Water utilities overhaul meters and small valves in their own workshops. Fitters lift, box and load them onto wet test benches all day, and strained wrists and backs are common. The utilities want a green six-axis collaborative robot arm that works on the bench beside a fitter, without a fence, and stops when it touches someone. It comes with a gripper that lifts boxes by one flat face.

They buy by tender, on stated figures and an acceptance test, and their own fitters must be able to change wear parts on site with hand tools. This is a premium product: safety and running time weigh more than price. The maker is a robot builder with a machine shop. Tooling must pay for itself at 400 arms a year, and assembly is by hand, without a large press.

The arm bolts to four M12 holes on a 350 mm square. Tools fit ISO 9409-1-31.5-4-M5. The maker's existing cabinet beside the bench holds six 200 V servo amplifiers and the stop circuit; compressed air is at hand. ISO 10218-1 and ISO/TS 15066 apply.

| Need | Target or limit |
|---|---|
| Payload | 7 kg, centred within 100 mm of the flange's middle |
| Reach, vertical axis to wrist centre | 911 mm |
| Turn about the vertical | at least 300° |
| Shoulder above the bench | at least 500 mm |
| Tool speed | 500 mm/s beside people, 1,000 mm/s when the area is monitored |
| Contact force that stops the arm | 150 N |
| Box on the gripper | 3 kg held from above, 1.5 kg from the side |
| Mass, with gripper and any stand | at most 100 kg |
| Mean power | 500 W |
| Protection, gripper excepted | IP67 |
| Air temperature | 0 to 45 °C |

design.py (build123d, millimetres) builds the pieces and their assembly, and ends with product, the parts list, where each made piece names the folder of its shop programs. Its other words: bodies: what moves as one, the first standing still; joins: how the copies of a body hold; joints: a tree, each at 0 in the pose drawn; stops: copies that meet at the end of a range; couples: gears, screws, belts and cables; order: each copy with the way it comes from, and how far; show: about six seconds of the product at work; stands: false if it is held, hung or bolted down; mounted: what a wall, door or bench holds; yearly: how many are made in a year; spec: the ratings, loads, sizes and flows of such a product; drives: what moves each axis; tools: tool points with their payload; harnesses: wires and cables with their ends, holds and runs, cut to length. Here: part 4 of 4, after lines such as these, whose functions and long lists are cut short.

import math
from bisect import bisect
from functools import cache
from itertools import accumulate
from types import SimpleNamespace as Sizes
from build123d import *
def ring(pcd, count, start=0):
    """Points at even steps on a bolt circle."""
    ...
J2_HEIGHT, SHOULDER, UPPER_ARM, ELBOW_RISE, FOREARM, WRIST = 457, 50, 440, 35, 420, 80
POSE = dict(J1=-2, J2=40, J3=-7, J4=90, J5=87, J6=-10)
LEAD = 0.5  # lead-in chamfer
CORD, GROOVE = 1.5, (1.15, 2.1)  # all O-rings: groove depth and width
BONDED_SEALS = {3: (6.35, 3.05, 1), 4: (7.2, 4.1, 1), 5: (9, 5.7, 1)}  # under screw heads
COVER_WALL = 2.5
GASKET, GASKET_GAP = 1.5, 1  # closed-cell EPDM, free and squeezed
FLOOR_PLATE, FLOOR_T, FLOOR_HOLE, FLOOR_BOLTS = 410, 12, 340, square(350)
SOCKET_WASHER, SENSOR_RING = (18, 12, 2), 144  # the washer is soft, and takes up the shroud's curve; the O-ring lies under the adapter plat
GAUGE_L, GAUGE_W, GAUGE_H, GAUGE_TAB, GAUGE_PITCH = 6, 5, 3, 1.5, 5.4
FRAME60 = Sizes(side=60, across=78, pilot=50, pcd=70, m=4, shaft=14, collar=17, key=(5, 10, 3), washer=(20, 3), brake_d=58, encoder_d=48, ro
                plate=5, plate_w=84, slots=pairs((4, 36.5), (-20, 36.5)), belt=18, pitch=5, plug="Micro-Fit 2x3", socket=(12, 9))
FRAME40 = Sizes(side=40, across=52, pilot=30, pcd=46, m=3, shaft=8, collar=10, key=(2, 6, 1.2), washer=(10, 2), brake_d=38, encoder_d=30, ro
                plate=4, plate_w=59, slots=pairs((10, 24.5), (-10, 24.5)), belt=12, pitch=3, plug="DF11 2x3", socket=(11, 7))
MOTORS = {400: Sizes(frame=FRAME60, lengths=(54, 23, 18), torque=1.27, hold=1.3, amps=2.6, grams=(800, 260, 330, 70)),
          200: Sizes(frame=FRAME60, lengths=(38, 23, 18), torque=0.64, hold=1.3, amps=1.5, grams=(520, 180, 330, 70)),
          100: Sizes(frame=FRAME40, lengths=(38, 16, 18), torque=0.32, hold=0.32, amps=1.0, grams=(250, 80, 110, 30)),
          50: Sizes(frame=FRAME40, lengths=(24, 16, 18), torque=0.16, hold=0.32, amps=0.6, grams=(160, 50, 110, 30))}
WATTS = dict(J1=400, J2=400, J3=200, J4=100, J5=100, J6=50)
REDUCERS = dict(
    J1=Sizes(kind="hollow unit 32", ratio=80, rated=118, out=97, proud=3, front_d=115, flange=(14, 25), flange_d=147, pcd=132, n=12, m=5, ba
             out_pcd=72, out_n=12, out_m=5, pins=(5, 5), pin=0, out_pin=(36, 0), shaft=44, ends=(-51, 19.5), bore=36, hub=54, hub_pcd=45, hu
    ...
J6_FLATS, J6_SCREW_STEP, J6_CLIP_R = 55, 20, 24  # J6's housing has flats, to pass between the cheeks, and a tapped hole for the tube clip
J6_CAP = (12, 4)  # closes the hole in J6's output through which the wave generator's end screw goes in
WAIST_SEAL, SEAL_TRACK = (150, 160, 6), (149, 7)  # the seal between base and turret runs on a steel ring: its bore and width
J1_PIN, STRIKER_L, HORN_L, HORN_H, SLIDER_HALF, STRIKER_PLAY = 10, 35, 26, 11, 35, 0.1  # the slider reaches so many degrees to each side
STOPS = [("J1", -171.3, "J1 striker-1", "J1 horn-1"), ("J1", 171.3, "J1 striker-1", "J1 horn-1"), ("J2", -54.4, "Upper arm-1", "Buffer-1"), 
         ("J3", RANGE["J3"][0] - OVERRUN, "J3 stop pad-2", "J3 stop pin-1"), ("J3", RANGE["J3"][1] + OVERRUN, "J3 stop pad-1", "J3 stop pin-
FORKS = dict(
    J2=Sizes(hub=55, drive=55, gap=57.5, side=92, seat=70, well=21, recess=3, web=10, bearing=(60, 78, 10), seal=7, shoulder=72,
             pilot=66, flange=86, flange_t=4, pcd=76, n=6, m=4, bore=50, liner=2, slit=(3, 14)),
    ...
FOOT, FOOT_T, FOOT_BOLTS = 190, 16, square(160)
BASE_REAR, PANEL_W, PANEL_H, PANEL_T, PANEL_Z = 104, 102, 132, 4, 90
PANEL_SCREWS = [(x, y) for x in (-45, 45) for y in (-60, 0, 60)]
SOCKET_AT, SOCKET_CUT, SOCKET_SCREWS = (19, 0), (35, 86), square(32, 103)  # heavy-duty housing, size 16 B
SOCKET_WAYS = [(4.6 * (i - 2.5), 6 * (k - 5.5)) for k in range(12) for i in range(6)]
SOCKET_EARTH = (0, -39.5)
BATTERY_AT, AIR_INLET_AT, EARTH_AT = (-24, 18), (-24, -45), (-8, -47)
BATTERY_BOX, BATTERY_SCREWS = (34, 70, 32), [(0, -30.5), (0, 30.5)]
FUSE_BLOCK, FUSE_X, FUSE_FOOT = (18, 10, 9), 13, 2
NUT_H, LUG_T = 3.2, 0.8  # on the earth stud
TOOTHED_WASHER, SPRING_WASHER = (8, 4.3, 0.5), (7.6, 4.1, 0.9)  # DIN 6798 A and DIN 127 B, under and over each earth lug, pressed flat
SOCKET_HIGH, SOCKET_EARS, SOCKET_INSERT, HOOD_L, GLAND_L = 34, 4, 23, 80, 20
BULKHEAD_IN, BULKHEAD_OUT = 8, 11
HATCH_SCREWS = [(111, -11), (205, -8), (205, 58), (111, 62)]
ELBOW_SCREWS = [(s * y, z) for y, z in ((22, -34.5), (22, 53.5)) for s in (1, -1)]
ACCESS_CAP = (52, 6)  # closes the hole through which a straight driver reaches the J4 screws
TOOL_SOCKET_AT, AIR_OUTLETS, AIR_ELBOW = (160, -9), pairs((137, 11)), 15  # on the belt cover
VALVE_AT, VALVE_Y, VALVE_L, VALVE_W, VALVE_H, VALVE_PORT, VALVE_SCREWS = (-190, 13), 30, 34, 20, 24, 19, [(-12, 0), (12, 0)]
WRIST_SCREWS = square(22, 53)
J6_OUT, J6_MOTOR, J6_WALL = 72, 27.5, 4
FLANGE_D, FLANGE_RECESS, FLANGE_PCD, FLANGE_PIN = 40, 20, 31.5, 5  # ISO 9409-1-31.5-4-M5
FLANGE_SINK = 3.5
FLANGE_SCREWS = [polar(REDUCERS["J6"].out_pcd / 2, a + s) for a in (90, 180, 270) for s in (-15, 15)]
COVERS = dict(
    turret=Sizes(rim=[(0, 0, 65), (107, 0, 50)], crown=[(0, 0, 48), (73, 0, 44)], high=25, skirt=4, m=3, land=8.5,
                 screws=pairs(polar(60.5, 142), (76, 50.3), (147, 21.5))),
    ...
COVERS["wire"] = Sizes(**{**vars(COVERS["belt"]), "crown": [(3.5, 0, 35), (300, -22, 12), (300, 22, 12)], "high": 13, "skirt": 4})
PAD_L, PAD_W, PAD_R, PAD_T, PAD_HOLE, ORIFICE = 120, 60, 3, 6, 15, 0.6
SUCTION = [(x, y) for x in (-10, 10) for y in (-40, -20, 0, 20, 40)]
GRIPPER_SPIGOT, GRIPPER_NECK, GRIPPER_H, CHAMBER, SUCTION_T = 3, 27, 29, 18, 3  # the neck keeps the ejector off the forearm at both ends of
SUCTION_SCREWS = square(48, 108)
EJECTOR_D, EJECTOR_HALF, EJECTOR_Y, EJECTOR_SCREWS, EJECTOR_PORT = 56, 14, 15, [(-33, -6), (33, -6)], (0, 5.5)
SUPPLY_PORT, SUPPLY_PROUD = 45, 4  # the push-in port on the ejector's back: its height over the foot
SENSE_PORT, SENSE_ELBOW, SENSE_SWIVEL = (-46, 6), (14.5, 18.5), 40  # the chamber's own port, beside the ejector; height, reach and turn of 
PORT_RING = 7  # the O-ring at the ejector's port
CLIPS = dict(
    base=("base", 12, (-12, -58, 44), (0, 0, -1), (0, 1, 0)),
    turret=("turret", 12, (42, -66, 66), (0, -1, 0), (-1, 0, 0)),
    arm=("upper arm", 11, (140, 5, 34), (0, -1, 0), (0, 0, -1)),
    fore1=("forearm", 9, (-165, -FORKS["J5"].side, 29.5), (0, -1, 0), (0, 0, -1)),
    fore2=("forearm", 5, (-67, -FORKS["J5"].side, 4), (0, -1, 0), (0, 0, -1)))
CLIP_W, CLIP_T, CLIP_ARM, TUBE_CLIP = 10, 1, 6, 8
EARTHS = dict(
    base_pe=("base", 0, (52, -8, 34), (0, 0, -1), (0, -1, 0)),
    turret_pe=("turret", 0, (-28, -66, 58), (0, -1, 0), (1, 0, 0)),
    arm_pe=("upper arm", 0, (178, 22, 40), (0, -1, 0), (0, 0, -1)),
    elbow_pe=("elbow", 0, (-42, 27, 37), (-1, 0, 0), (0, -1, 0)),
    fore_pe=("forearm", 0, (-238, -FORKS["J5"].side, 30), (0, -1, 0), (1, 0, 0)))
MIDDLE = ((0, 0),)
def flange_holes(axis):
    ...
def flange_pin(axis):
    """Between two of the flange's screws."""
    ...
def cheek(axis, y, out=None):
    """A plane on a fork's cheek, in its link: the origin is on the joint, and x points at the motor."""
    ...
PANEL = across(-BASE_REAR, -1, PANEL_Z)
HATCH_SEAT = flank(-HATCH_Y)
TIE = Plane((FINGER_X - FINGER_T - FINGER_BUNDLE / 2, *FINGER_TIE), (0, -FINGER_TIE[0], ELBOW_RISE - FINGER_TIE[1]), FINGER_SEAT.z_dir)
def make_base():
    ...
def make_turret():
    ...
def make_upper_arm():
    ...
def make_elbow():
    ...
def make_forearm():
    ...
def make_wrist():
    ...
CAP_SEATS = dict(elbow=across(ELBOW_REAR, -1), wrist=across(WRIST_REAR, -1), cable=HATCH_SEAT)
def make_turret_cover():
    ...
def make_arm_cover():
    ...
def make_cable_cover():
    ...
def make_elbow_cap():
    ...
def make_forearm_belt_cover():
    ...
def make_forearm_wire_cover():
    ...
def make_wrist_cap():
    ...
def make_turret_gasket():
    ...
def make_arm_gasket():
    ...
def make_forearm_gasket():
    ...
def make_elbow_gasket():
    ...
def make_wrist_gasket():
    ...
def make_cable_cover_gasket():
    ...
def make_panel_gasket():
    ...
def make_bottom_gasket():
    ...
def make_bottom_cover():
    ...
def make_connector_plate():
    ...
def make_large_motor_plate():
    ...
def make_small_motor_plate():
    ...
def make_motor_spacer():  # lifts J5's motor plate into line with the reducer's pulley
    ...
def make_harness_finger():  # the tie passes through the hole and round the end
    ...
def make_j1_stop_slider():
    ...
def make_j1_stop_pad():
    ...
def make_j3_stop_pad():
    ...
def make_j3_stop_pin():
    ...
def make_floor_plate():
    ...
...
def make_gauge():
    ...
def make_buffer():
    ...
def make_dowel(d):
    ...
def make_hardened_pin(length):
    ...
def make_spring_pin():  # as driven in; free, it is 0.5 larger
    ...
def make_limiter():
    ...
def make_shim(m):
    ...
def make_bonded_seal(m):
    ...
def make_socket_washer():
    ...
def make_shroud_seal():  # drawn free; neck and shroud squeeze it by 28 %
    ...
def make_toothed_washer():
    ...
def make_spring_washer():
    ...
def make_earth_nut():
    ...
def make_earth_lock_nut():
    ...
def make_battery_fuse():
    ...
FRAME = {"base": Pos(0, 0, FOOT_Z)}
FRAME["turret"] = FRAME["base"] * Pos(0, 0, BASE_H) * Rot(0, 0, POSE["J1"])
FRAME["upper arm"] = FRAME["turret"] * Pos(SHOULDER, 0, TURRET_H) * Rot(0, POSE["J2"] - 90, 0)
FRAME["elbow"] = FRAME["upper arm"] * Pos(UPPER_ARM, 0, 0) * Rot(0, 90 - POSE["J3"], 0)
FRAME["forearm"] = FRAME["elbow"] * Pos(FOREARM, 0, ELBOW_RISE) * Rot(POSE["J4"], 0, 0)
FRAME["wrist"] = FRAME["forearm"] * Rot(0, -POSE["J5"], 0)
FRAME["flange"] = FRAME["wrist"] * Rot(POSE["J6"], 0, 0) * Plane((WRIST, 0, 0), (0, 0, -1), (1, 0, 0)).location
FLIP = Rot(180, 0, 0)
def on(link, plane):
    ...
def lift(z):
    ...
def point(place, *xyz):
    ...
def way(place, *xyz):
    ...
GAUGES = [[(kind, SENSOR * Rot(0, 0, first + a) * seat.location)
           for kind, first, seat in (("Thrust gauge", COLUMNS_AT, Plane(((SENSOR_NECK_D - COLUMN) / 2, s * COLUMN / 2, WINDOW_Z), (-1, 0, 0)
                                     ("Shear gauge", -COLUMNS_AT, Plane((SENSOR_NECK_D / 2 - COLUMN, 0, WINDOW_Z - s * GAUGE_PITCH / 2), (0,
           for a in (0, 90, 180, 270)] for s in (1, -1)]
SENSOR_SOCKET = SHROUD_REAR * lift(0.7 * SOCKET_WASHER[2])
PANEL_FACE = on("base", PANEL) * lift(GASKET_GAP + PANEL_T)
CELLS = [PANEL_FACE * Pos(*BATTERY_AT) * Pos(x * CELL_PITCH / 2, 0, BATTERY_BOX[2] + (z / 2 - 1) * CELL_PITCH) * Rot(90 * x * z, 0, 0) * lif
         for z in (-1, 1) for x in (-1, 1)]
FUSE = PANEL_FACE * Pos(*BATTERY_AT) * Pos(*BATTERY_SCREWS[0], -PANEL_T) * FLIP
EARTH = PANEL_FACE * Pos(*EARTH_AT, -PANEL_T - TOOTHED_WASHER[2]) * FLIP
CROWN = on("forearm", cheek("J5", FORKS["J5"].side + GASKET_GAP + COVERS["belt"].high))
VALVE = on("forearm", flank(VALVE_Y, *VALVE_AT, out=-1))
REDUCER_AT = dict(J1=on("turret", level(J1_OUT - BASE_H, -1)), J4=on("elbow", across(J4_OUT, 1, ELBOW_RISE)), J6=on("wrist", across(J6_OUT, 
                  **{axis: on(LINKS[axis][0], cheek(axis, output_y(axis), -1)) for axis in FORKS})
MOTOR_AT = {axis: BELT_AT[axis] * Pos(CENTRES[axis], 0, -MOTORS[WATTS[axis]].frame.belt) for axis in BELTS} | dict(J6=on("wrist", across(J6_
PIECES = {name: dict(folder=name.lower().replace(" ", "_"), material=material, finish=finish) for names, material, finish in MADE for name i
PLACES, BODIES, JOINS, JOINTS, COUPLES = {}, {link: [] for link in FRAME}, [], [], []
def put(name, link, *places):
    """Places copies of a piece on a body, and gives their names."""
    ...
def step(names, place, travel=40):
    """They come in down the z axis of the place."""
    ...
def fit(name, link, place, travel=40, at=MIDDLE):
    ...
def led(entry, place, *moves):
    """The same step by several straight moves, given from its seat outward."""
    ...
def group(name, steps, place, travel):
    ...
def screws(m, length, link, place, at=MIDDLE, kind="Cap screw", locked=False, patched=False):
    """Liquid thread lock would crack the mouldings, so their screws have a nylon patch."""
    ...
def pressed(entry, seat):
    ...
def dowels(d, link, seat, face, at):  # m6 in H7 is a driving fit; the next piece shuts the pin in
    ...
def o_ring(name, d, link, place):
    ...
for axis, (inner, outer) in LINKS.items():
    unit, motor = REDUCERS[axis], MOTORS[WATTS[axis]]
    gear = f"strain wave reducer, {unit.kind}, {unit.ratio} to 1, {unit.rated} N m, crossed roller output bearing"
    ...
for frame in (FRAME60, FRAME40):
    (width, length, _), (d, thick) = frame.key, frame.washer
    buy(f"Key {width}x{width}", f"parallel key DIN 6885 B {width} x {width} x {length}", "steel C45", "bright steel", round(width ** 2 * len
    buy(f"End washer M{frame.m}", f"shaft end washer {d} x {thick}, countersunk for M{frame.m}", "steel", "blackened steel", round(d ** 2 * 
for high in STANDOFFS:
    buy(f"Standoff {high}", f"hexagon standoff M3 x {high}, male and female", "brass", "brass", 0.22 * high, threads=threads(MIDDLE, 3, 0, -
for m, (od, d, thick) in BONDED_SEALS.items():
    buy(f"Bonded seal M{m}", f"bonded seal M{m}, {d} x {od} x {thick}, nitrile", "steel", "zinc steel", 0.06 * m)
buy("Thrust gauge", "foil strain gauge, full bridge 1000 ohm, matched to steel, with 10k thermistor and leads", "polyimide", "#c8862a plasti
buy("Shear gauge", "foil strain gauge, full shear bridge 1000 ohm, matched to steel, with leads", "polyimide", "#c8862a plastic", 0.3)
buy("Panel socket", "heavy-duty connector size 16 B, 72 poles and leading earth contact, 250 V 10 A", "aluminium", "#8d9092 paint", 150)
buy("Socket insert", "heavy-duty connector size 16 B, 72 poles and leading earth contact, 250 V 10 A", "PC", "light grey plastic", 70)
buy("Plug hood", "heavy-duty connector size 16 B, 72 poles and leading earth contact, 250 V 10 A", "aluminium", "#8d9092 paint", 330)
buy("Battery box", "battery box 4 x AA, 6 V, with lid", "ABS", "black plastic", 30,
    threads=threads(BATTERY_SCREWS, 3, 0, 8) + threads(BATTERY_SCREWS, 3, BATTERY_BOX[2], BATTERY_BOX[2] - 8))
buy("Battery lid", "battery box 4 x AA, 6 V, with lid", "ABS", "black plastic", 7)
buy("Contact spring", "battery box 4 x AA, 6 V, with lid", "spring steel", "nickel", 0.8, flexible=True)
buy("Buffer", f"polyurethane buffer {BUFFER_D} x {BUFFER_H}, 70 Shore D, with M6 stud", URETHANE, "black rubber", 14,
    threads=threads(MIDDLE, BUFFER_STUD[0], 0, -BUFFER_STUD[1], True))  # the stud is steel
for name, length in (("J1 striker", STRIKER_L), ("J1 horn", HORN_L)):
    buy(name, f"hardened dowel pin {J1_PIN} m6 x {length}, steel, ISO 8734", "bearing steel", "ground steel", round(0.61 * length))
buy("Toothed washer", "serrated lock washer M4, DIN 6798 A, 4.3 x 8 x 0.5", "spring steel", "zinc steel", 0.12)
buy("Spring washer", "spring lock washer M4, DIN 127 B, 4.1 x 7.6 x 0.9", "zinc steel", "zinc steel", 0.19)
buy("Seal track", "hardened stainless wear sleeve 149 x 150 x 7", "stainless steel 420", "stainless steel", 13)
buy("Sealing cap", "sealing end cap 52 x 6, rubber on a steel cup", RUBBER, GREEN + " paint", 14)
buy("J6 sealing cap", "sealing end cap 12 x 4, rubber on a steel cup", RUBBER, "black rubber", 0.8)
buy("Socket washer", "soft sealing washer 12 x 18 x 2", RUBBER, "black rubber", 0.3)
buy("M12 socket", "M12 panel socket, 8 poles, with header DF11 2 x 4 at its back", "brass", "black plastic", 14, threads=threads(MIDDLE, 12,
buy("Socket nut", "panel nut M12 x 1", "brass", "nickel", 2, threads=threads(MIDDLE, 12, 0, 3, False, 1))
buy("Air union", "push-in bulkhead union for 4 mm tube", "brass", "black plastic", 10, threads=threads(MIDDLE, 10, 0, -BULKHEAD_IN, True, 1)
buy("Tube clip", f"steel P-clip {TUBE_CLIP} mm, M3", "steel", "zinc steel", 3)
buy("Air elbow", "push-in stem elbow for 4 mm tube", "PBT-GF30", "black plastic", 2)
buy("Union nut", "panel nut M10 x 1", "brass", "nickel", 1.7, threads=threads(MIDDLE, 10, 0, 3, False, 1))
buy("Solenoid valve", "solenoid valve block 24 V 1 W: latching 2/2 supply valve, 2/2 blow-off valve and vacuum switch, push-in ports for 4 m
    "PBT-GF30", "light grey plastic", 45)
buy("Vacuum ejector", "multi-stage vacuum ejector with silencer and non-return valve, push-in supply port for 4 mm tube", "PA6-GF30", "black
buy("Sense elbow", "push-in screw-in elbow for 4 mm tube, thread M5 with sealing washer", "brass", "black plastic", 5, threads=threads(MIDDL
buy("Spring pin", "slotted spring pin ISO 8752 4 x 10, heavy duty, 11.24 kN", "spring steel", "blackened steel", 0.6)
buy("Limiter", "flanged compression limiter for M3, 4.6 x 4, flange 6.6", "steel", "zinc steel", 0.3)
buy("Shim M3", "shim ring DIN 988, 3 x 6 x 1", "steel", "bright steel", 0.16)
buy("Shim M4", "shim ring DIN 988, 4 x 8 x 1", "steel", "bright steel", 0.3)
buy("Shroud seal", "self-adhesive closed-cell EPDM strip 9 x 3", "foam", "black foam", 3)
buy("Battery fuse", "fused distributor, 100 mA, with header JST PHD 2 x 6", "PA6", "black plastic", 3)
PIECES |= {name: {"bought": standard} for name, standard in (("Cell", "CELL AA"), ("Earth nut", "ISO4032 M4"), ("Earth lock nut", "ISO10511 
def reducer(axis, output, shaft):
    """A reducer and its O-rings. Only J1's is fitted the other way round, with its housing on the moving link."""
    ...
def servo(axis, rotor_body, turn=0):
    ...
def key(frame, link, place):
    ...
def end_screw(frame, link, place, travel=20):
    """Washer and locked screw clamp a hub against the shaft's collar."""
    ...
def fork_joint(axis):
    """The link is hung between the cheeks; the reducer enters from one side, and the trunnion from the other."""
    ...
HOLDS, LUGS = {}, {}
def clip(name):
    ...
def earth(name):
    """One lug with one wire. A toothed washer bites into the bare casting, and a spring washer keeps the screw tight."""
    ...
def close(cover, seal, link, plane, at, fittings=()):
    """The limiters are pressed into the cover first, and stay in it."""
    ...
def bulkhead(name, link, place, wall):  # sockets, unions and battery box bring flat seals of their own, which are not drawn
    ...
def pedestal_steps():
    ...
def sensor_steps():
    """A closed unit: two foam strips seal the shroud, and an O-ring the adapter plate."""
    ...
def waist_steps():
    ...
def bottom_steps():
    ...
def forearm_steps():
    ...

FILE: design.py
def hand_steps():
    unit, place, face = REDUCERS["J6"], REDUCER_AT["J6"], FRAME["flange"]
    heads, output, shaft = place * lift(-unit.flange[0]), face * lift(J6_OUT - WRIST), MOTOR_AT["J6"] * lift(FRAME40.belt)
    lug = heads * Pos(J6_CLIP_R, 0)
    HOLDS["tube"] = dict(by="Tube clip-1", at=point(lug, *clip_eye(TUBE_CLIP)), along=way(lug, 0, 1, 0))
    wall, bolts = MOTOR_AT["J6"] * lift(J6_WALL), ring(FRAME40.pcd, 4, 45)
    motor = [servo("J6", "J6 input"), key(FRAME40, "J6 input", shaft)]
    flange = [{"put": put("Tool flange", "flange", face)}, dowels(unit.pins[1], "flange", "Tool flange-1", output * Pos(*unit.out_pin) * FLIP, MIDDLE),
              dowels(FLANGE_PIN, "flange", "Tool flange-1", face * lift(-LEAD), [(FLANGE_PCD / 2, 0)])]
    return [*group("J6 motor", motor, place * FLIP, 100), fit("Bonded seal M3", "wrist", wall, at=bolts), screws(3, 10, "wrist", wall * lift(BONDED_SEALS[3][2]), bolts, "Button screw", locked=True),
            dowels(unit.pins[0], "wrist", "Wrist-1", place * lift(-unit.flange[1]), flange_pin("J6")), *group("J6 reducer", reducer("J6", output, place), place, 40),
            screws(unit.m, 40, "wrist", heads, flange_holes("J6"), locked=True), *end_screw(FRAME40, "J6 input", shaft, 50),
            pressed(fit("J6 sealing cap", "flange", output), "J6 reducer output-1"), fit("Tube clip", "wrist", lug), screws(3, 8, "wrist", lug * lift(2 * CLIP_T), locked=True),
            *group("tool flange", flange, face, 40), screws(3, 10, "flange", face * lift(-FLANGE_SINK), FLANGE_SCREWS, locked=True)]


def cover_steps():
    seat, side = on("base", PANEL), FORKS["J5"].side
    box, socket = PANEL_FACE * Pos(*BATTERY_AT), PANEL_FACE * Pos(*SOCKET_AT)
    panel = [{"put": put("Connector plate", "base", seat * lift(GASKET_GAP))}, step(put("Panel socket", "base", socket) + put("Socket insert", "base", socket), socket),
             screws(4, 8, "base", socket * lift(SOCKET_EARS), SOCKET_SCREWS, "Button screw", locked=True), step(put("Battery box", "base", box) + put("Contact spring", "base", *CELLS), box),
             screws(3, 10, "base", box * Pos(*BATTERY_SCREWS[1], -PANEL_T) * FLIP, patched=True), fit("Battery fuse", "base", FUSE), screws(3, 12, "base", FUSE * lift(FUSE_FOOT), patched=True),
             fit("Bonded seal M4", "base", PANEL_FACE, at=[EARTH_AT]), screws(4, 20, "base", PANEL_FACE * lift(BONDED_SEALS[4][2]), [EARTH_AT], "Earth stud"),
             fit("Toothed washer", "base", EARTH * lift(-TOOTHED_WASHER[2])), fit("Earth nut", "base", EARTH), fit("Earth lock nut", "base", EARTH * lift(NUT_H + LUG_T)),
             *bulkhead("Air union", "base", PANEL_FACE * Pos(*AIR_INLET_AT), PANEL_T)]
    steps = [fit("Panel gasket", "base", seat * lift((GASKET_GAP - GASKET) / 2)), fit("Shim M4", "base", seat, at=PANEL_SCREWS), *group("connector panel", panel, seat, 50),
             screws(4, 12, "base", PANEL_FACE, PANEL_SCREWS, "Button screw")]
    for s in (1, -1):
        steps += close("Turret cover", "Turret gasket", "turret", cheek("J2", s * FORKS["J2"].side), COVERS["turret"].screws)
        steps += close("Arm cover", "Arm gasket", "upper arm", cheek("J3", s * FORKS["J3"].side), COVERS["arm"].screws)
    fittings = [*bulkhead("M12 socket", "forearm", CROWN * Pos(*TOOL_SOCKET_AT), COVER_WALL),
                *(entry for at in AIR_OUTLETS for entry in bulkhead("Air union", "forearm", CROWN * Pos(*at), COVER_WALL))]
    return [*steps, *close("Forearm belt cover", "Forearm gasket", "forearm", cheek("J5", side), COVERS["belt"].screws, fittings),
            *close("Forearm wire cover", "Forearm gasket", "forearm", cheek("J5", -side), COVERS["wire"].screws),
            *close("Cable cover", "Cable cover gasket", "upper arm", HATCH_SEAT, HATCH_SCREWS),
            *close("Elbow cap", "Elbow gasket", "elbow", CAP_SEATS["elbow"], ELBOW_SCREWS), *close("Wrist cap", "Wrist gasket", "wrist", CAP_SEATS["wrist"], WRIST_SCREWS)]


def supply_steps():
    lid = PANEL_FACE * Pos(*BATTERY_AT, BATTERY_BOX[2])
    cells = [step(put("Cell", "base", place), lid) for place in CELLS]
    return [*cells, fit("Battery lid", "base", lid), screws(3, 10, "base", lid * lift(3), BATTERY_SCREWS, patched=True), fit("Plug hood", "base", PANEL_FACE * Pos(*SOCKET_AT, SOCKET_HIGH))]


def gripper_steps():
    face = FRAME["flange"]
    ejector, plate = face * EJECTOR_SEAT.location, face * lift(GRIPPER_TOP + GASKET_GAP)
    floor, bolts = face * lift(GRIPPER_TOP - CHAMBER), ring(FLANGE_PCD, 4, 45)
    JOINS.append(["Foam pad-1", "Suction plate-1", "glue"])
    JOINS.extend([f"Air elbow-{k}", f"Air union-{k + 1}", "press"] for k in (1, 2))  # the union's collet grips the elbow's stem
    return [fit("Gripper body", "flange", face),
            fit("Bonded seal M5", "flange", floor, at=bolts), screws(5, 45, "flange", floor * lift(BONDED_SEALS[5][2]), bolts, locked=True),
            fit("Suction gasket", "flange", plate * lift(-(GASKET_GAP + GASKET) / 2)), fit("Shim M3", "flange", plate * lift(-GASKET_GAP), at=SUCTION_SCREWS), fit("Suction plate", "flange", plate),
            screws(3, 8, "flange", plate * lift(SUCTION_T - 0.09), SUCTION_SCREWS, "Sunk screw", locked=True), fit("Foam pad", "flange", plate * lift(SUCTION_T)),
            o_ring("Port ring", PORT_RING, "flange", ejector * Pos(*EJECTOR_PORT, -GROOVE[0] / 2)), fit("Vacuum ejector", "flange", ejector), screws(4, 12, "flange", ejector * lift(4), EJECTOR_SCREWS, locked=True),
            fit("Sense elbow", "flange", ejector * Pos(*SENSE_PORT) * Rot(0, 0, SENSE_SWIVEL)), fit("Air elbow", "forearm", CROWN * lift(BULKHEAD_OUT), at=AIR_OUTLETS)]


def arm_steps():
    return [*waist_steps(), *fork_joint("J2"), *clip("turret"), *fork_joint("J3"), *clip("arm"),
            *forearm_steps(), *fork_joint("J5"), *clip("fore1"), *clip("fore2"), *(entry for name in EARTHS for entry in earth(name)), *hand_steps(), *bottom_steps()]


ORDER = [*pedestal_steps(), *sensor_steps(), *group("arm", arm_steps(), Location(), 60),
         *(led(screws(10, 30, "base", FRAME["base"] * lift(FOOT_T), [(x, y)]), Location(), (0, 0, 35), (0, y, 0)) for x, y in FOOT_BOLTS),
         *cover_steps(), *supply_steps(), *gripper_steps()]

# ======== Wiring inside
# All supplies come from the controller's cabinet, which also holds the six amplifiers and the two-channel stop circuit that cuts them.
#   200 V three-phase from each amplifier: J1, J2 2.6 A (7.8 peak) and J3 1.5 A on AWG22; J4, J5 1 A and J6 0.6 A on AWG26.
#   24 V from the brake outputs, 0.3 A each; a brake closes when its supply is cut.
#   5 V, 0.15 A and serial data for each encoder, as two twisted pairs in a screened cable of its own.
#   6 V from the battery box keeps their counts, through a 100 mA fuse whose header has two pins for each encoder.
#   24 V, 0.7 A, four inputs and two outputs at the tool socket.
#   24 V, 0.04 A at the valve block: RO1 and RO2 latch the ejector's air on and off, RO3 blows the part off, and RI5 reads the vacuum switch.
#   All but the battery's pass the 72-pole socket: a column for each axis, and the row of screens between power and signals.
#   Earth comes in by the socket's leading contact, and runs through the arm as one line of welded splices.
#   Each splice has a wire to its casting's lug and one to the motor there: a lug takes one wire, and none lies in the path to another.
#   Each sensor board has its own 5 V, 0.1 A and RS-485 on four poles of the sensor's socket. The stop circuit compares the two, and trips if they differ.
#   Each board corrects a column's bridges by that column's temperature, and takes their zero afresh while the arm stands untouched.
# The arm's wires are all insulated for 600 V. They lie loose and greased in a braid, so that each takes the joint's twist by itself.
# J3 twists the whole length in the upper arm's fork, and J4 a long U in the forearm. J5 has a lead of its own, which is changed alone.


def spots(link, *points):
    return [point(FRAME[link], *p) for p in points]


def end(copy, by, place, **more):
    return {"on": copy, "by": by, "at": point(place), "out": way(place), "row": way(place, 1, 0, 0), **more}


def run(*via, **more):
    """From, free length, the points that it is led through, to."""
    return {"via": list(via), **more}


def hose(start, finish, colour="black"):
    return {"kind": f"{colour} PU hose 4x2.5", "d": 4, "from": start, "to": finish}


INSIDE, OUTSIDE = lift(-BULKHEAD_IN) * FLIP, lift(BULKHEAD_OUT)


def wire(net, start, finish, awg, colour, amps):
    return [net, start, finish, f"AWG{awg} {colour} PTFE flex 600 V", amps]


def fuse_end(side, by, **more):
    return end("Battery fuse-1", by, FUSE * Pos(FUSE_X, side * FUSE_BLOCK[1] / 2, 6) * Rot(-90 * side, 0, 0), **more)


def battery_lead():
    ends = dict(box=end("Battery box-1", "solder", PANEL_FACE * Pos(*BATTERY_AT, -PANEL_T - 1) * FLIP, pitch=3), fuse=fuse_end(-1, "solder", pitch=3))
    return dict(name="Battery lead", after="Battery fuse-1", ends=ends, runs=[run("box", 35, "fuse")],
                wires=[["CELLS+", "box.1", "fuse.1", "AWG24 red PTFE", 0.006], ["BAT-", "box.2", "fuse.2", "AWG24 black PTFE", 0.006]])


def loose(link, by, at, out, **more):
    """An end that hangs in the harness: a splice, or one half of a plug pair."""
    return {"by": by, "body": link, "at": point(FRAME[link], *at), "along" if by == "splice" else "out": way(FRAME[link], *out), **more}


def wrist_plugs(other, out):
    return {f"J6{plug}": loose("forearm", kind, (-110, -45, z), (out, 0, 0), row=way(FRAME["forearm"]), mates=f"{other}.J6{plug}")
            for plug, kind, z in (("M", "JST SM 6", 2), ("E", "JST SM 7", -19))}


def motor_plugs(axis):
    return [end(f"{axis} encoder-1", kind, MOTOR_AT[axis] * mouth, keyed="each branch reaches only its own motor")
            for kind, mouth in zip((MOTORS[WATTS[axis]].frame.plug, "JST GH 7"), motor_sockets(axis))]


def power_cores(axis):
    """Net, pin, size, colour and current."""
    motor = MOTORS[WATTS[axis]]
    awg = 22 if motor.frame is FRAME60 else 26
    return [("U", 1, awg, "red", motor.amps), ("V", 2, awg, "white", motor.amps), ("W", 3, awg, "black", motor.amps), ("BK+", 5, 26, "yellow", 0.3), ("BK-", 6, 26, "blue", 0.3)]


ENCODER_CORES = [("SCREEN", 7, "grey", 0), ("0V", 2, "black", 0.15), ("5V", 1, "red", 0.15), ("D+", 3, "violet", 0.01), ("D-", 4, "white", 0.01)]
BATTERY_CORES = [("BAT+", 5, "orange", 0.001), ("BAT-", 6, "brown", 0.001)]
# Earth splices, by their lug: link, the hold that they branch from, their place and way, and the free lengths before and after them
SPLICES = dict(earth=("base", "base", (-74, -36, 40), (-1, 0.3, 0.2), 86, 47), base_pe=("base", "base", (25, -50, 30), (1, 0, 0), 58, 47),
               turret_pe=("turret", "turret", (18, -88, 80), (-1, 0, -0.5), 31, 50), arm_pe=("upper arm", "arm", (162, 4, 12), (1, 0.5, -0.3), 27, 33),
               elbow_pe=("elbow", "elbow", (-28, -10, 36), (-1, 0, 0.3), 34, 35), fore_pe=("forearm", "fore1", (-198, -44, 28), (-1, 0, 0), 36, 31))


def arm_harness():
    insert = PANEL_FACE * Pos(*SOCKET_AT, SOCKET_INSERT) * FLIP
    ways = {str(k): point(insert, *at) for k, at in enumerate(SOCKET_WAYS, 1)} | {"PE": point(insert, *SOCKET_EARTH)}
    ends = dict(panel=end("Socket insert-1", "ferrule", insert, pins=ways, amps=10),
                cells=fuse_end(1, "JST PHD 2x6"),
                earth=end("Earth stud M4x20-1", "ring M4", EARTH * lift(NUT_H) * Rot(0, 90, 180)),
                air=end("Air union-1", "fitting", PANEL_FACE * Pos(*AIR_INLET_AT) * INSIDE),
                tool=end("M12 socket-2", "DF11 2x4", CROWN * Pos(*TOOL_SOCKET_AT) * INSIDE),
                coil=end("Solenoid valve-1", "JST GH 6", VALVE * lift(VALVE_H + 12)),
                port=end("Solenoid valve-1", "fitting", VALVE * Pos(-VALVE_L / 2, VALVE_W / 4, VALVE_PORT) * Rot(0, -90, 0)), **LUGS, **wrist_plugs("Wrist lead", -1),
                **{f"{lug}_splice": loose(link, "splice", at, along) for lug, (link, _, at, along, *_) in SPLICES.items()})
    bonds = ["panel.PE", *(f"{lug}_splice.1" for lug in SPLICES)]
    wires = [wire("PE", a, b, 16, "green-yellow", 0) for a, b in (*zip(bonds, bonds[1:]), *((f"{lug}_splice.1", f"{lug}.1") for lug in SPLICES))]
    cables = [hose("air", "port")]
    for column, (axis, bond) in enumerate(zip(POSE, [*bonds[2:], bonds[-1]]), 1):
        pins = iter(range(column, len(SOCKET_WAYS), len(POSE)))
        if axis != "J6":
            ends[f"{axis}M"], ends[f"{axis}E"] = motor_plugs(axis)
        wires += [wire(f"{axis}_{net}", f"panel.{next(pins)}", f"{axis}M.{pin}", *size) for net, pin, *size in power_cores(axis)]
        cores = [[f"{axis}_{net}", str(next(pins)), str(pin), *more] for net, pin, *more in ENCODER_CORES]
        cables.append({"kind": "5x0.14 screened robot cable, two twisted pairs and drain, PTFE", "d": 2.8, "from": "panel", "to": f"{axis}E", "cores": cores})
        wires += [wire("PE", bond, f"{axis}M.4", 22, "green-yellow", 0),
                  *(wire(net, f"cells.{2 * column - 1 + k}", f"{axis}E.{pin}", 28, *more) for k, (net, pin, *more) in enumerate(BATTERY_CORES))]
    lines = [("EE_24V", "tool.1", "red", 0.7), ("EE_0V", "tool.2", "black", 0.7),
             *((net, f"tool.{k}", "white", 0.05) for k, net in enumerate(("RI1", "RI2", "RI3", "RI4", "RO7", "RO8"), 3)),
             *((net, f"coil.{k}", "pink", 0.04) for k, net in enumerate(("RO1", "RO2", "RO3", "RI5"), 3))]
    wires += [wire(net, f"panel.{len(SOCKET_WAYS) - k}", to, 26, colour, amps) for k, (net, to, colour, amps) in enumerate(lines)]
    wires += [wire(net, start, f"coil.{k}", 26, colour, 0.1) for k, (net, start, colour, _) in enumerate(lines[:2], 1)]
    branches = dict(J1=("base", (110, 115), spots("base", (10, -42, 28), (18, -22, 17), (4, -4, 14))),
                    J2=("turret", (95, 115), spots("turret", (26, -73, 86), (12, -66, 84), (5, -52, 66))),
                    J3=("arm", (160, 160), spots("upper arm", (200, -6, 28), (236, -24, 26), (260, -32, 22))),
                    J4=("elbow", (100, 125), spots("elbow", (-16, -6, 38), (-30, 0, 48), (-43, 0, 30))),
                    J5=("fore1", (150, 175), spots("forearm", (-195, -38, 18), (-208, -22, 25), (-188, -14, 34), (-145, -19, 34))))
    runs = [run("panel", 176, *spots("base", (-109, -21, 83), (-98, -30, 66), (-88, -39, 42), (-64, -47, 26), (-36, -46, 34)), "base"),
            run("cells", 160, *spots("base", (-94, -5, 56), (-91, -28, 50), (-60, -42, 40)), "base"),
            run("air", 180, *spots("base", (-92, 16, 40), (-90, -8, 28), (-72, -34, 28), (-45, -45, 35)), "base"),
            run("base", 345, *spots("base", (14, -42, 35), (28, -20, 38), (16, -2, 55), (0, 0, 88), (0, 0, 130), (0, 0, 175)),
                *spots("turret", (0, -10, 18), (3, -32, 23), (14, -55, 28), (28, -70, 44)), "turret", cover="braid"),
            run("turret", 310, *spots("turret", (29, -78, 95), (31, -94, 120), (42, -92, 143), (50, -68, 150), (50, -42, 150)),
                *spots("upper arm", (15, -16, 3), (50, -6, 12), (100, -1, 22)), "arm", cover="braid"),
            run("arm", 396, *spots("upper arm", (200, -15, 22), (260, -50, 15), (330, -85, 10), (408, -102, 6), (436, -80, 0), (442, -50, 0)), "elbow", cover="braid"),
            run("elbow", 385, *spots("elbow", (-4, -7, 29), (20, 0, 35), (60, 0, 35), (100, 0, 35)),
                *spots("forearm", (-250, -6, -14), (-180, -18, -30), (-140, -30, -10), (-145, -42, 14)), "fore1", cover="braid"),
            *(run("fore1", length, *spots("forearm", (-186, -47, 12), (-190, -47, -14), (-165, -47, -26)), plug) for plug, length in (("J6M", 140), ("J6E", 130))),
            run("fore1", 150, *spots("forearm", (-195, -32, 18), (-203, -12, 28), (-190, 15, 30), (-166, 26, 14)), "tool"), run("fore1", 55, *spots("forearm", (-186, -35, 15)), "coil"),
            run("fore1", 120, *spots("forearm", (-205, -38, 17), (-230, -14, 18)), "port"),
            *(run(hold, before, f"{lug}_splice", after, lug) for lug, (_, hold, _, _, before, after) in SPLICES.items()),
            *(run(hold, length, *points, axis + plug) for axis, (hold, lengths, points) in branches.items() for plug, length in zip("ME", lengths))]
    tie = on("elbow", TIE)
    holds = {name: HOLDS[name] for name in CLIPS if name != "fore2"} | {"elbow": {"tie": "Harness finger-1", "at": point(tie), "along": way(tie, 1, 0, 0)}}
    return dict(name="Arm", after="@tool flange", ends=ends, holds=holds, runs=runs, wires=wires, cables=cables)


def wrist_lead():
    """Fine single wires, and a thin screened pair for the data alone."""
    ends = dict(zip(("motor", "encoder"), motor_plugs("J6"))) | wrist_plugs("Arm", 1)
    wires = [*(wire(f"J6_{net}", f"J6M.{pin}", f"motor.{pin}", *size) for net, pin, *size in power_cores("J6")), wire("PE", "J6M.4", "motor.4", 22, "green-yellow", 0),
             *(wire(f"J6_{net}", f"J6E.{pin}", f"encoder.{pin}", 28, *more) for net, pin, *more in ENCODER_CORES if net.endswith("V")),
             *(wire(net, f"J6E.{pin}", f"encoder.{pin}", 28, *more) for net, pin, *more in BATTERY_CORES)]
    data = {"kind": "3x0.08 screened robot cable, one twisted pair and drain, PTFE", "d": 2, "from": "J6E", "to": "encoder",
            "cores": [[f"J6_{net}", str(pin), str(pin), *more] for net, pin, *more in ENCODER_CORES if not net.endswith("V")]}
    holds = {"fore2": HOLDS["fore2"], "wrist": {"tie": "J6 encoder-1", "at": point(FRAME["wrist"], -28, -11.5, -13), "along": way(FRAME["wrist"], -1, 0.45, -0.4)}}
    runs = [run("J6M", 33, "fore2"), run("J6E", 37, "fore2"),
            run("fore2", 132, *spots("forearm", (-45, -46, -3), (-20, -57, -2), (2, -48, 0)), *spots("wrist", (0, -30, -5), (-12, -20, -8)), "wrist", cover="braid"),
            run("wrist", 35, *spots("wrist", (-42, -4, -16)), "motor"), run("wrist", 75, *spots("wrist", (-41, 0, -19), (-48, 15, -9), (-50, 12, 4)), "encoder")]
    return dict(name="Wrist lead", after="@tool flange", ends=ends, holds=holds, runs=runs, wires=wires, cables=[data])

def air_lines():
    inner = [dict(name=f"Valve tube {k}", after="@tool flange", cables=[hose("valve", "outlet")], runs=[run("valve", 98, *spots("forearm", *via), "outlet")],
                  ends=dict(valve=end("Solenoid valve-1", "fitting", VALVE * Pos(VALVE_L / 2, side * VALVE_W / 4, VALVE_PORT) * Rot(0, 90, 0)),
                            outlet=end(f"Air union-{k + 1}", "fitting", CROWN * Pos(*at) * INSIDE)))
             for k, at, side, via in zip((1, 2), AIR_OUTLETS, (1, -1), ([(-150, 0, 22), (-132, 0, 16)], [(-150, 0, 6), (-132, 0, -8)]))]
    outlets = {f"outlet{k}": end(f"Air elbow-{k}", "fitting", CROWN * OUTSIDE * Pos(x - AIR_ELBOW, y, AIR_ELBOW / 3) * Rot(0, -90, 0)) for k, (x, y) in enumerate(AIR_OUTLETS, 1)}
    seat = on("flange", EJECTOR_SEAT)
    ports = dict(ejector=end("Vacuum ejector-1", "fitting", seat * Pos(0, -EJECTOR_HALF - SUPPLY_PROUD, SUPPLY_PORT) * Rot(90, 0, 0)),
                 chamber=end("Sense elbow-1", "fitting", seat * Pos(*SENSE_PORT) * Rot(0, 0, SENSE_SWIVEL) * Pos(0, -SENSE_ELBOW[1], SENSE_ELBOW[0]) * Rot(90, 0, 0)))
    return [*inner, dict(name="Gripper tubes", ends=outlets | ports, holds={"wrist": HOLDS["tube"]}, cables=[hose(*line, "clear") for line in zip(outlets, ports)],
                         runs=[*(run(outlet, 265, *spots("forearm", (-70, 80, -6), (-22, 88, 2), (-25, 80, 42), (-42, 50, 64)), "wrist") for outlet in outlets),
                               *(run("wrist", length, *spots("wrist", (62, 44, -20), (20, 40, -58), (-40, 20, -62), (-40, -15, -66), (15, -15, -70)), port) for port, length in zip(ports, (460, 440)))])]


def sensor_leads():
    colours, leads, counts = ("red", "green", "white", "black", "yellow"), [], dict.fromkeys(("Thrust gauge", "Shear gauge"), 0)
    tabs = {"Thrust gauge": Pos(GAUGE_L / 2, 0, GAUGE_H - 1) * Rot(0, 90, 90), "Shear gauge": Pos((GAUGE_L - GAUGE_TAB) / 2, 0, GAUGE_H) * Rot(0, 0, 90)}
    ends, wires = dict(socket=end("M12 socket-1", "DF11 2x4", SENSOR_SOCKET * INSIDE)), []
    for channel, (gauges, length) in enumerate(zip(GAUGES, (62, 82)), 1):
        board = f"Sensor board-{channel}"
        for k, (kind, place) in enumerate(gauges, 1):
            counts[kind] += 1
            nets = ["+2V5", f"P{k}", f"N{k}", "GND"] + [f"T{k}"] * (kind == "Thrust gauge")
            leads.append(dict(name=f"Gauge lead {channel}{k}", after=board, runs=[run("gauge", length, "board", cover="twisted")],
                              ends=dict(gauge=end(f"{kind}-{counts[kind]}", "lead", place * tabs[kind], pitch=0.9),
                                        board={"board": board, "ref": f"J{k + 1}", "keyed": "numbered sleeves"}),
                              wires=[[net, f"gauge.{n}", f"board.{n}", f"AWG30 {colour} PTFE", 0.005] for n, (net, colour) in enumerate(zip(nets, colours), 1)]))
        ends[f"board{channel}"] = {"board": board, "ref": "J1", "after": board, "keyed": "numbered sleeves"}
        wires += [[net, f"board{channel}.{n}", f"socket.{4 * (channel - 1) + n}", f"AWG26 {colour} PTFE", amps]
                  for n, (net, colour, amps) in enumerate((("VIN", "brown", 0.1), ("GND", "blue", 0.1), ("A", "white", 0.03), ("B", "black", 0.03)), 1)]
    runs = [run("board1", 60, "socket", cover="twisted"), run("board2", 65, "socket", cover="twisted")]
    return [*leads, dict(name="Sensor lead", after="Sensor board-1", ends=ends, wires=wires, runs=runs)]


def trailing_cable(name, plug, cable, length, sweep=4.5):
    """From its plug down behind the pedestal, and on to the cabinet."""
    (x, y, z), drop = plug["at"], min(plug["at"][0], -FLOOR_PLATE / 2) - sweep * cable["d"]
    return dict(name=name, ends=dict(plug=plug, away={"by": "open", "at": [drop, y, 10], "out": [0, 0, 1]}), cables=[{**cable, "from": "plug", "to": "away"}],
                runs=[run("plug", length, [drop, y, 0.7 * z], "away")])


HARNESSES = [arm_harness(), wrist_lead(), battery_lead(), *air_lines(), *sensor_leads(),
             trailing_cable("Robot cable", end("Socket insert-1", "heavy-duty 72", PANEL_FACE * Pos(*SOCKET_AT, SOCKET_HIGH + HOOD_L + GLAND_L), drawn="Plug hood-1"),
                            {"kind": "hybrid robot cable", "d": 12, "amps": 2.6}, 370, 3.5),
             trailing_cable("Sensor cable", end("M12 socket-1", "M12 8", SENSOR_SOCKET * OUTSIDE), {"kind": "screened sensor cable", "d": 7, "amps": 0.1}, 255),
             trailing_cable("Air supply", end("Air union-1", "fitting", PANEL_FACE * Pos(*AIR_INLET_AT) * OUTSIDE), hose("plug", "away"), 365)]


def copies(name, piece):
    return [place * piece for place in PLACES[name]]


if __name__ == "__main__":
    assembly = Compound(children=[
        *copies("Floor plate", make_floor_plate()),  # Floor plate
        *copies("Pedestal drum", make_pedestal_drum()),  # Pedestal drum
        *copies("Pedestal top", make_pedestal_top()),  # Pedestal top
        *copies("Sensor body", make_sensor_body()),  # Sensor body
        *copies("Thrust gauge", make_gauge()),  # Thrust gauge
        *copies("Shear gauge", make_gauge()),  # Shear gauge
        *copies("Shroud seal", make_shroud_seal()),  # Shroud seal
        *copies("Shroud", make_shroud()),  # Shroud
        *copies("Button screw M4x8, thread lock", make_screw("ISO7380", 4, 8)),  # Button screw M4x8, thread lock
        *copies("Socket washer", make_socket_washer()),  # Socket washer
        *copies("M12 socket", make_bulkhead(12)),  # M12 socket
        *copies("Socket nut", make_panel_nut(12)),  # Socket nut
        *copies("Standoff 8", make_standoff(8)),  # Standoff 8
        *copies("Sensor board", make_sensor_board()),  # Sensor board
        *copies("Standoff 20", make_standoff(20)),  # Standoff 20
        *copies("Cap screw M3x6", make_screw("ISO4762", 3, 6)),  # Cap screw M3x6
        *copies("Fixing plate", make_fixing_plate()),  # Fixing plate
        *copies("Cap screw M12x30", make_screw("ISO4762", 12, 30)),  # Cap screw M12x30
        *copies("Cap screw M12x45", make_screw("ISO4762", 12, 45)),  # Cap screw M12x45
        *copies("Sensor ring", make_o_ring(SENSOR_RING)),  # Sensor ring
        *copies("Adapter plate", make_adapter_plate()),  # Adapter plate
        *copies("Cap screw M12x25", make_screw("ISO4762", 12, 25)),  # Cap screw M12x25
        *copies("Dowel 5x12", make_dowel(5)),  # Dowel 5x12
        *copies("J1 reducer housing", make_reducer_housing("J1")),  # J1 reducer housing
        *copies("J1 reducer output", make_reducer_output("J1")),  # J1 reducer output
        *copies("J1 wave generator", make_reducer_input("J1")),  # J1 wave generator
        *copies("J1 lip seal", make_reducer_seal("J1")),  # J1 lip seal
        *copies("J1 O-ring", make_o_ring(2 * o_ring_seat("J1")[0])),  # J1 O-ring
        *copies("J1 face ring", make_o_ring(face_ring("J1"))),  # J1 face ring
        *copies("J1 pulley", make_j1_pulley()),  # J1 pulley
        *copies("Cap screw M4x12, thread lock", make_screw("ISO4762", 4, 12)),  # Cap screw M4x12, thread lock
        *copies("J1 motor stator", make_motor_stator(WATTS["J1"])),  # J1 motor stator
        *copies("J1 brake", make_motor_brake(WATTS["J1"])),  # J1 brake
        *copies("J1 encoder", make_motor_encoder("J1")),  # J1 encoder
        *copies("J1 motor rotor", make_motor_rotor(WATTS["J1"])),  # J1 motor rotor
        *copies("Large motor plate", make_large_motor_plate()),  # Large motor plate
        *copies("Key 5x5", make_key(FRAME60)),  # Key 5x5
        *copies("Timing pulley 5M 20T", make_timing_pulley(FRAME60, 20)),  # Timing pulley 5M 20T
        *copies("End washer M4", make_end_washer(FRAME60)),  # End washer M4
        *copies("Sunk screw M4x12, thread lock", make_screw("ISO10642", 4, 12)),  # Sunk screw M4x12, thread lock
        *copies("J1 belt", make_belt("J1")),  # J1 belt
        *copies("J1 cable sleeve", make_j1_cable_sleeve()),  # J1 cable sleeve
        *copies("Button screw M3x10, thread lock", make_screw("ISO7380", 3, 10)),  # Button screw M3x10, thread lock
        *copies("J1 stop slider", make_j1_stop_slider()),  # J1 stop slider
        *copies("J1 horn", make_hardened_pin(HORN_L)),  # J1 horn
        *copies("Base", make_base()),  # Base
        *copies("J1 stop pad", make_j1_stop_pad()),  # J1 stop pad
        *copies("Waist seal", make_shaft_seal(*WAIST_SEAL)),  # Waist seal
        *copies("Turret", make_turret()),  # Turret
        *copies("Buffer", make_buffer()),  # Buffer
        *copies("Seal track", make_seal_track()),  # Seal track
        *copies("J1 striker", make_hardened_pin(STRIKER_L)),  # J1 striker
        *copies("Cap screw M5x16, thread lock", make_screw("ISO4762", 5, 16)),  # Cap screw M5x16, thread lock
        *copies("Cable clip 12 mm", make_clip(12)),  # Cable clip 12 mm
        *copies("Upper arm", make_upper_arm()),  # Upper arm
        *copies("J2 bearing outer ring", make_bearing_ring("J2", True)),  # J2 bearing outer ring
        *copies("J2 bearing inner ring", make_bearing_ring("J2", False)),  # J2 bearing inner ring
        *copies("J2 trunnion seal", make_shaft_seal(*FORKS["J2"].bearing[:2], FORKS["J2"].seal)),  # J2 trunnion seal
        *copies("J2 reducer housing", make_reducer_housing("J2")),  # J2 reducer housing
        *copies("J2 reducer output", make_reducer_output("J2")),  # J2 reducer output
        *copies("J2 wave generator", make_reducer_input("J2")),  # J2 wave generator
        *copies("J2 lip seal", make_reducer_seal("J2")),  # J2 lip seal
        *copies("J2 input bearing", make_input_bearing("J2", 0)),  # J2 input bearing
        *copies("J2 pilot bearing", make_input_bearing("J2", 1)),  # J2 pilot bearing
        *copies("J2 O-ring", make_o_ring(2 * o_ring_seat("J2")[0])),  # J2 O-ring
        *copies("J2 face ring", make_o_ring(face_ring("J2"))),  # J2 face ring
        *copies("Timing pulley 5M 30T", make_timing_pulley(FRAME60, 30)),  # Timing pulley 5M 30T
        *copies("Dowel 4x10", make_dowel(4)),  # Dowel 4x10
        *copies("Cap screw M5x30, thread lock", make_screw("ISO4762", 5, 30)),  # Cap screw M5x30, thread lock
        *copies("Cap screw M8x20, thread lock", make_screw("ISO4762", 8, 20)),  # Cap screw M8x20, thread lock
        *copies("J2 trunnion ring", make_o_ring(FORKS["J2"].pilot - 1)),  # J2 trunnion ring
        *copies("J2 trunnion", make_j2_trunnion()),  # J2 trunnion
        *copies("J2 liner", make_j2_liner()),  # J2 liner
        *copies("J2 motor stator", make_motor_stator(WATTS["J2"])),  # J2 motor stator
        *copies("J2 brake", make_motor_brake(WATTS["J2"])),  # J2 brake
        *copies("J2 encoder", make_motor_encoder("J2")),  # J2 encoder
        *copies("J2 motor rotor", make_motor_rotor(WATTS["J2"])),  # J2 motor rotor
        *copies("J2 belt", make_belt("J2")),  # J2 belt
        *copies("Elbow", make_elbow()),  # Elbow
        *copies("J3 bearing outer ring", make_bearing_ring("J3", True)),  # J3 bearing outer ring
        *copies("J3 bearing inner ring", make_bearing_ring("J3", False)),  # J3 bearing inner ring
        *copies("J3 trunnion seal", make_shaft_seal(*FORKS["J3"].bearing[:2], FORKS["J3"].seal)),  # J3 trunnion seal
        *copies("J3 stop pad", make_j3_stop_pad()),  # J3 stop pad
        *copies("J3 stop pin", make_j3_stop_pin()),  # J3 stop pin
        *copies("J3 reducer housing", make_reducer_housing("J3")),  # J3 reducer housing
        *copies("J3 reducer output", make_reducer_output("J3")),  # J3 reducer output
        *copies("J3 wave generator", make_reducer_input("J3")),  # J3 wave generator
        *copies("J3 lip seal", make_reducer_seal("J3")),  # J3 lip seal
        *copies("J3 input bearing", make_input_bearing("J3", 0)),  # J3 input bearing
        *copies("J3 pilot bearing", make_input_bearing("J3", 1)),  # J3 pilot bearing
        *copies("J3 O-ring", make_o_ring(2 * o_ring_seat("J3")[0])),  # J3 O-ring
        *copies("J3 face ring", make_o_ring(face_ring("J3"))),  # J3 face ring
        *copies("Cap screw M4x25, thread lock", make_screw("ISO4762", 4, 25)),  # Cap screw M4x25, thread lock
        *copies("Dowel 3x8", make_dowel(3)),  # Dowel 3x8
        *copies("Cap screw M6x16, thread lock", make_screw("ISO4762", 6, 16)),  # Cap screw M6x16, thread lock
        *copies("J3 trunnion ring", make_o_ring(FORKS["J3"].pilot - 1)),  # J3 trunnion ring
        *copies("J3 trunnion", make_j3_trunnion()),  # J3 trunnion
        *copies("Cap screw M3x10, thread lock", make_screw("ISO4762", 3, 10)),  # Cap screw M3x10, thread lock
        *copies("J3 liner", make_j3_liner()),  # J3 liner
        *copies("J3 motor stator", make_motor_stator(WATTS["J3"])),  # J3 motor stator
        *copies("J3 brake", make_motor_brake(WATTS["J3"])),  # J3 brake
        *copies("J3 encoder", make_motor_encoder("J3")),  # J3 encoder
        *copies("J3 motor rotor", make_motor_rotor(WATTS["J3"])),  # J3 motor rotor
        *copies("J3 belt", make_belt("J3")),  # J3 belt
        *copies("Cable clip 11 mm", make_clip(11)),  # Cable clip 11 mm
        *copies("J4 reducer housing", make_reducer_housing("J4")),  # J4 reducer housing
        *copies("J4 reducer output", make_reducer_output("J4")),  # J4 reducer output
        *copies("J4 wave generator", make_reducer_input("J4")),  # J4 wave generator
        *copies("J4 lip seal", make_reducer_seal("J4")),  # J4 lip seal
        *copies("J4 O-ring", make_o_ring(2 * o_ring_seat("J4")[0])),  # J4 O-ring
        *copies("J4 face ring", make_o_ring(face_ring("J4"))),  # J4 face ring
        *copies("J4 pulley", make_j4_pulley()),  # J4 pulley
        *copies("J4 motor stator", make_motor_stator(WATTS["J4"])),  # J4 motor stator
        *copies("J4 brake", make_motor_brake(WATTS["J4"])),  # J4 brake
        *copies("J4 encoder", make_motor_encoder("J4")),  # J4 encoder
        *copies("J4 motor rotor", make_motor_rotor(WATTS["J4"])),  # J4 motor rotor
        *copies("Small motor plate", make_small_motor_plate()),  # Small motor plate
        *copies("Key 2x2", make_key(FRAME40)),  # Key 2x2
        *copies("Timing pulley 3M 30T", make_timing_pulley(FRAME40, 30)),  # Timing pulley 3M 30T
        *copies("End washer M3", make_end_washer(FRAME40)),  # End washer M3
        *copies("Sunk screw M3x8, thread lock", make_screw("ISO10642", 3, 8)),  # Sunk screw M3x8, thread lock
        *copies("J4 belt", make_belt("J4")),  # J4 belt
        *copies("Forearm", make_forearm()),  # Forearm
        *copies("Button screw M4x6, thread lock", make_screw("ISO7380", 4, 6)),  # Button screw M4x6, thread lock
        *copies("Cap screw M3x12, thread lock", make_screw("ISO4762", 3, 12)),  # Cap screw M3x12, thread lock
        *copies("Harness finger", make_harness_finger()),  # Harness finger
        *copies("Button screw M3x8, thread lock", make_screw("ISO7380", 3, 8)),  # Button screw M3x8, thread lock
        *copies("J4 cable sleeve", make_j4_cable_sleeve()),  # J4 cable sleeve
        *copies("Cap screw M3x22, thread lock", make_screw("ISO4762", 3, 22)),  # Cap screw M3x22, thread lock
        *copies("Sealing cap", make_sealing_cap(*ACCESS_CAP)),  # Sealing cap
        *copies("Solenoid valve", make_valve()),  # Solenoid valve
        *copies("Cap screw M3x30, thread lock", make_screw("ISO4762", 3, 30)),  # Cap screw M3x30, thread lock
        *copies("Wrist", make_wrist()),  # Wrist
        *copies("J5 bearing outer ring", make_bearing_ring("J5", True)),  # J5 bearing outer ring
        *copies("J5 bearing inner ring", make_bearing_ring("J5", False)),  # J5 bearing inner ring
        *copies("J5 trunnion seal", make_shaft_seal(*FORKS["J5"].bearing[:2], FORKS["J5"].seal)),  # J5 trunnion seal
        *copies("Spring pin", make_spring_pin()),  # Spring pin
        *copies("J5 reducer housing", make_reducer_housing("J5")),  # J5 reducer housing
        *copies("J5 reducer output", make_reducer_output("J5")),  # J5 reducer output
        *copies("J5 wave generator", make_reducer_input("J5")),  # J5 wave generator
        *copies("J5 lip seal", make_reducer_seal("J5")),  # J5 lip seal
        *copies("J5 input bearing", make_input_bearing("J5", 0)),  # J5 input bearing
        *copies("J5 pilot bearing", make_input_bearing("J5", 1)),  # J5 pilot bearing
        *copies("J5 O-ring", make_o_ring(2 * o_ring_seat("J5")[0])),  # J5 O-ring
        *copies("J5 face ring", make_o_ring(face_ring("J5"))),  # J5 face ring
        *copies("Cap screw M3x16, thread lock", make_screw("ISO4762", 3, 16)),  # Cap screw M3x16, thread lock
        *copies("Sunk screw M4x10, thread lock", make_screw("ISO10642", 4, 10)),  # Sunk screw M4x10, thread lock
        *copies("J5 trunnion ring", make_o_ring(FORKS["J5"].pilot - 1)),  # J5 trunnion ring
        *copies("J5 trunnion", make_j5_trunnion()),  # J5 trunnion
        *copies("Cap screw M3x8, thread lock", make_screw("ISO4762", 3, 8)),  # Cap screw M3x8, thread lock
        *copies("J5 liner", make_j5_liner()),  # J5 liner
        *copies("J5 motor stator", make_motor_stator(WATTS["J5"])),  # J5 motor stator
        *copies("J5 brake", make_motor_brake(WATTS["J5"])),  # J5 brake
        *copies("J5 encoder", make_motor_encoder("J5")),  # J5 encoder
        *copies("J5 motor rotor", make_motor_rotor(WATTS["J5"])),  # J5 motor rotor
        *copies("J5 belt", make_belt("J5")),  # J5 belt
        *copies("Motor spacer", make_motor_spacer()),  # Motor spacer
        *copies("Cable clip 9 mm", make_clip(9)),  # Cable clip 9 mm
        *copies("Cable clip 5 mm", make_clip(5)),  # Cable clip 5 mm
        *copies("Toothed washer", make_toothed_washer()),  # Toothed washer
        *copies("Spring washer", make_spring_washer()),  # Spring washer
        *copies("Earth screw M4x10", make_screw("ISO7380", 4, 10)),  # Earth screw M4x10
        *copies("J6 motor stator", make_motor_stator(WATTS["J6"])),  # J6 motor stator
        *copies("J6 brake", make_motor_brake(WATTS["J6"])),  # J6 brake
        *copies("J6 encoder", make_motor_encoder("J6")),  # J6 encoder
        *copies("J6 motor rotor", make_motor_rotor(WATTS["J6"])),  # J6 motor rotor
        *copies("Tool flange", make_tool_flange()),  # Tool flange
        *copies("Bonded seal M3", make_bonded_seal(3)),  # Bonded seal M3
        *copies("J6 reducer housing", make_reducer_housing("J6")),  # J6 reducer housing
        *copies("J6 reducer output", make_reducer_output("J6")),  # J6 reducer output
        *copies("J6 wave generator", make_reducer_input("J6")),  # J6 wave generator
        *copies("J6 lip seal", make_reducer_seal("J6")),  # J6 lip seal
        *copies("J6 O-ring", make_o_ring(2 * o_ring_seat("J6")[0])),  # J6 O-ring
        *copies("Cap screw M3x40, thread lock", make_screw("ISO4762", 3, 40)),  # Cap screw M3x40, thread lock
        *copies("J6 sealing cap", make_sealing_cap(*J6_CAP)),  # J6 sealing cap
        *copies("Tube clip", make_clip(TUBE_CLIP, 3)),  # Tube clip
        *copies("Bottom gasket", make_bottom_gasket()),  # Bottom gasket
        *copies("Shim M3", make_shim(3)),  # Shim M3
        *copies("Bottom cover", make_bottom_cover()),  # Bottom cover
        *copies("Cap screw M10x30", make_screw("ISO4762", 10, 30)),  # Cap screw M10x30
        *copies("Connector plate", make_connector_plate()),  # Connector plate
        *copies("Panel socket", make_panel_socket()),  # Panel socket
        *copies("Socket insert", make_socket_insert()),  # Socket insert
        *copies("Battery box", make_battery_box()),  # Battery box
        *copies("Contact spring", make_contact_spring()),  # Contact spring
        *copies("Cap screw M3x10, nylon patch", make_screw("ISO4762", 3, 10)),  # Cap screw M3x10, nylon patch
        *copies("Battery fuse", make_battery_fuse()),  # Battery fuse
        *copies("Cap screw M3x12, nylon patch", make_screw("ISO4762", 3, 12)),  # Cap screw M3x12, nylon patch
        *copies("Bonded seal M4", make_bonded_seal(4)),  # Bonded seal M4
        *copies("Earth stud M4x20", make_screw("ISO7380", 4, 20)),  # Earth stud M4x20
        *copies("Earth nut", make_earth_nut()),  # Earth nut
        *copies("Earth lock nut", make_earth_lock_nut()),  # Earth lock nut
        *copies("Air union", make_bulkhead(10, 4)),  # Air union
        *copies("Union nut", make_panel_nut(10)),  # Union nut
        *copies("Panel gasket", make_panel_gasket()),  # Panel gasket
        *copies("Shim M4", make_shim(4)),  # Shim M4
        *copies("Button screw M4x12", make_screw("ISO7380", 4, 12)),  # Button screw M4x12
        *copies("Turret cover", make_turret_cover()),  # Turret cover
        *copies("Limiter", make_limiter()),  # Limiter
        *copies("Turret gasket", make_turret_gasket()),  # Turret gasket
        *copies("Arm cover", make_arm_cover()),  # Arm cover
        *copies("Arm gasket", make_arm_gasket()),  # Arm gasket
        *copies("Forearm belt cover", make_forearm_belt_cover()),  # Forearm belt cover
        *copies("Forearm gasket", make_forearm_gasket()),  # Forearm gasket
        *copies("Forearm wire cover", make_forearm_wire_cover()),  # Forearm wire cover
        *copies("Cable cover", make_cable_cover()),  # Cable cover
        *copies("Cable cover gasket", make_cable_cover_gasket()),  # Cable cover gasket
        *copies("Elbow cap", make_elbow_cap()),  # Elbow cap
        *copies("Elbow gasket", make_elbow_gasket()),  # Elbow gasket
        *copies("Wrist cap", make_wrist_cap()),  # Wrist cap
        *copies("Wrist gasket", make_wrist_gasket()),  # Wrist gasket
        *copies("Cell", make_cell()),  # Cell
        *copies("Battery lid", make_battery_lid()),  # Battery lid
        *copies("Plug hood", make_plug_hood()),  # Plug hood
        *copies("Gripper body", make_gripper_body()),  # Gripper body
        *copies("Bonded seal M5", make_bonded_seal(5)),  # Bonded seal M5
        *copies("Cap screw M5x45, thread lock", make_screw("ISO4762", 5, 45)),  # Cap screw M5x45, thread lock
        *copies("Suction gasket", make_suction_gasket()),  # Suction gasket
        *copies("Suction plate", make_suction_plate()),  # Suction plate
        *copies("Foam pad", make_foam_pad()),  # Foam pad
        *copies("Port ring", make_o_ring(PORT_RING)),  # Port ring
        *copies("Vacuum ejector", make_ejector()),  # Vacuum ejector
        *copies("Sense elbow", make_sense_elbow()),  # Sense elbow
        *copies("Air elbow", make_air_elbow()),  # Air elbow
    ])

SPEED = dict(J1=200, J2=55, J3=80, J4=300, J5=400, J6=360)  # degrees a second, within 6000 rpm at the motors; the amplifiers cap J2 and J3 to what their stops can take
# Rated torque is the lesser of the reducer's and the geared motor's at 70 %; the amplifiers hold the peaks within the reducers'.
TORQUE = dict(J1=(118, 300), J2=(160, 330), J3=(67, 157), J4=(22, 43), J5=(18, 43), J6=(10, 28))

product = {
    "name": "Six-axis collaborative robot arm, 7 kg, 911 mm reach",
    "yearly": 400,
    "pieces": PIECES,
    "bodies": BODIES,
    "joins": JOINS,
    "joints": JOINTS,
    "stops": [dict(joint=axis, at=angle - POSE[axis], between=pair) for axis, angle, *pair in STOPS],
    "couples": COUPLES,
    "drives": [dict(joint=axis, by=[f"{axis} motor stator-1", f"{axis} motor rotor-1"], rated=TORQUE[axis][0], peak=TORQUE[axis][1], speed=SPEED[axis], brake=True)
               for axis in POSE],
    "tools": [{"on": "Tool flange-1", "at": point(FRAME["flange"]), "payload_kg": 7}],
    "harnesses": HARNESSES,
    "order": ORDER,
    "show": [{"move": dict(J2=5, J3=0, J4=-90, J5=-125), "seconds": 1},
             {"move": dict(J2=25, J3=8, J5=-113), "seconds": 0.7},
             {"move": dict(J2=5, J3=10, J5=-135), "seconds": 0.7},
             {"move": dict(J1=-70, J6=120), "seconds": 1.5},
             {"move": dict(J2=25, J3=8, J5=-113), "seconds": 0.7},
             {"move": dict.fromkeys(POSE, 0), "seconds": 1.5}],
    "stands": False,
    "mounted": ["Floor plate-1"],  # the four M12 bolts belong to the table, and are not drawn
    "spec": {"grams": 90000, "watts": 500, "ip": 67,
             "flows": [{"of": "air", "bar": 0.8, "bore": ORIFICE, "in": point(FRAME["flange"], *SUCTION[2], GRIPPER_TOP + SUCTION_T / 2),
                        "out": point(FRAME["flange"] * EJECTOR_SEAT.location, *EJECTOR_PORT, -2)}]},
}
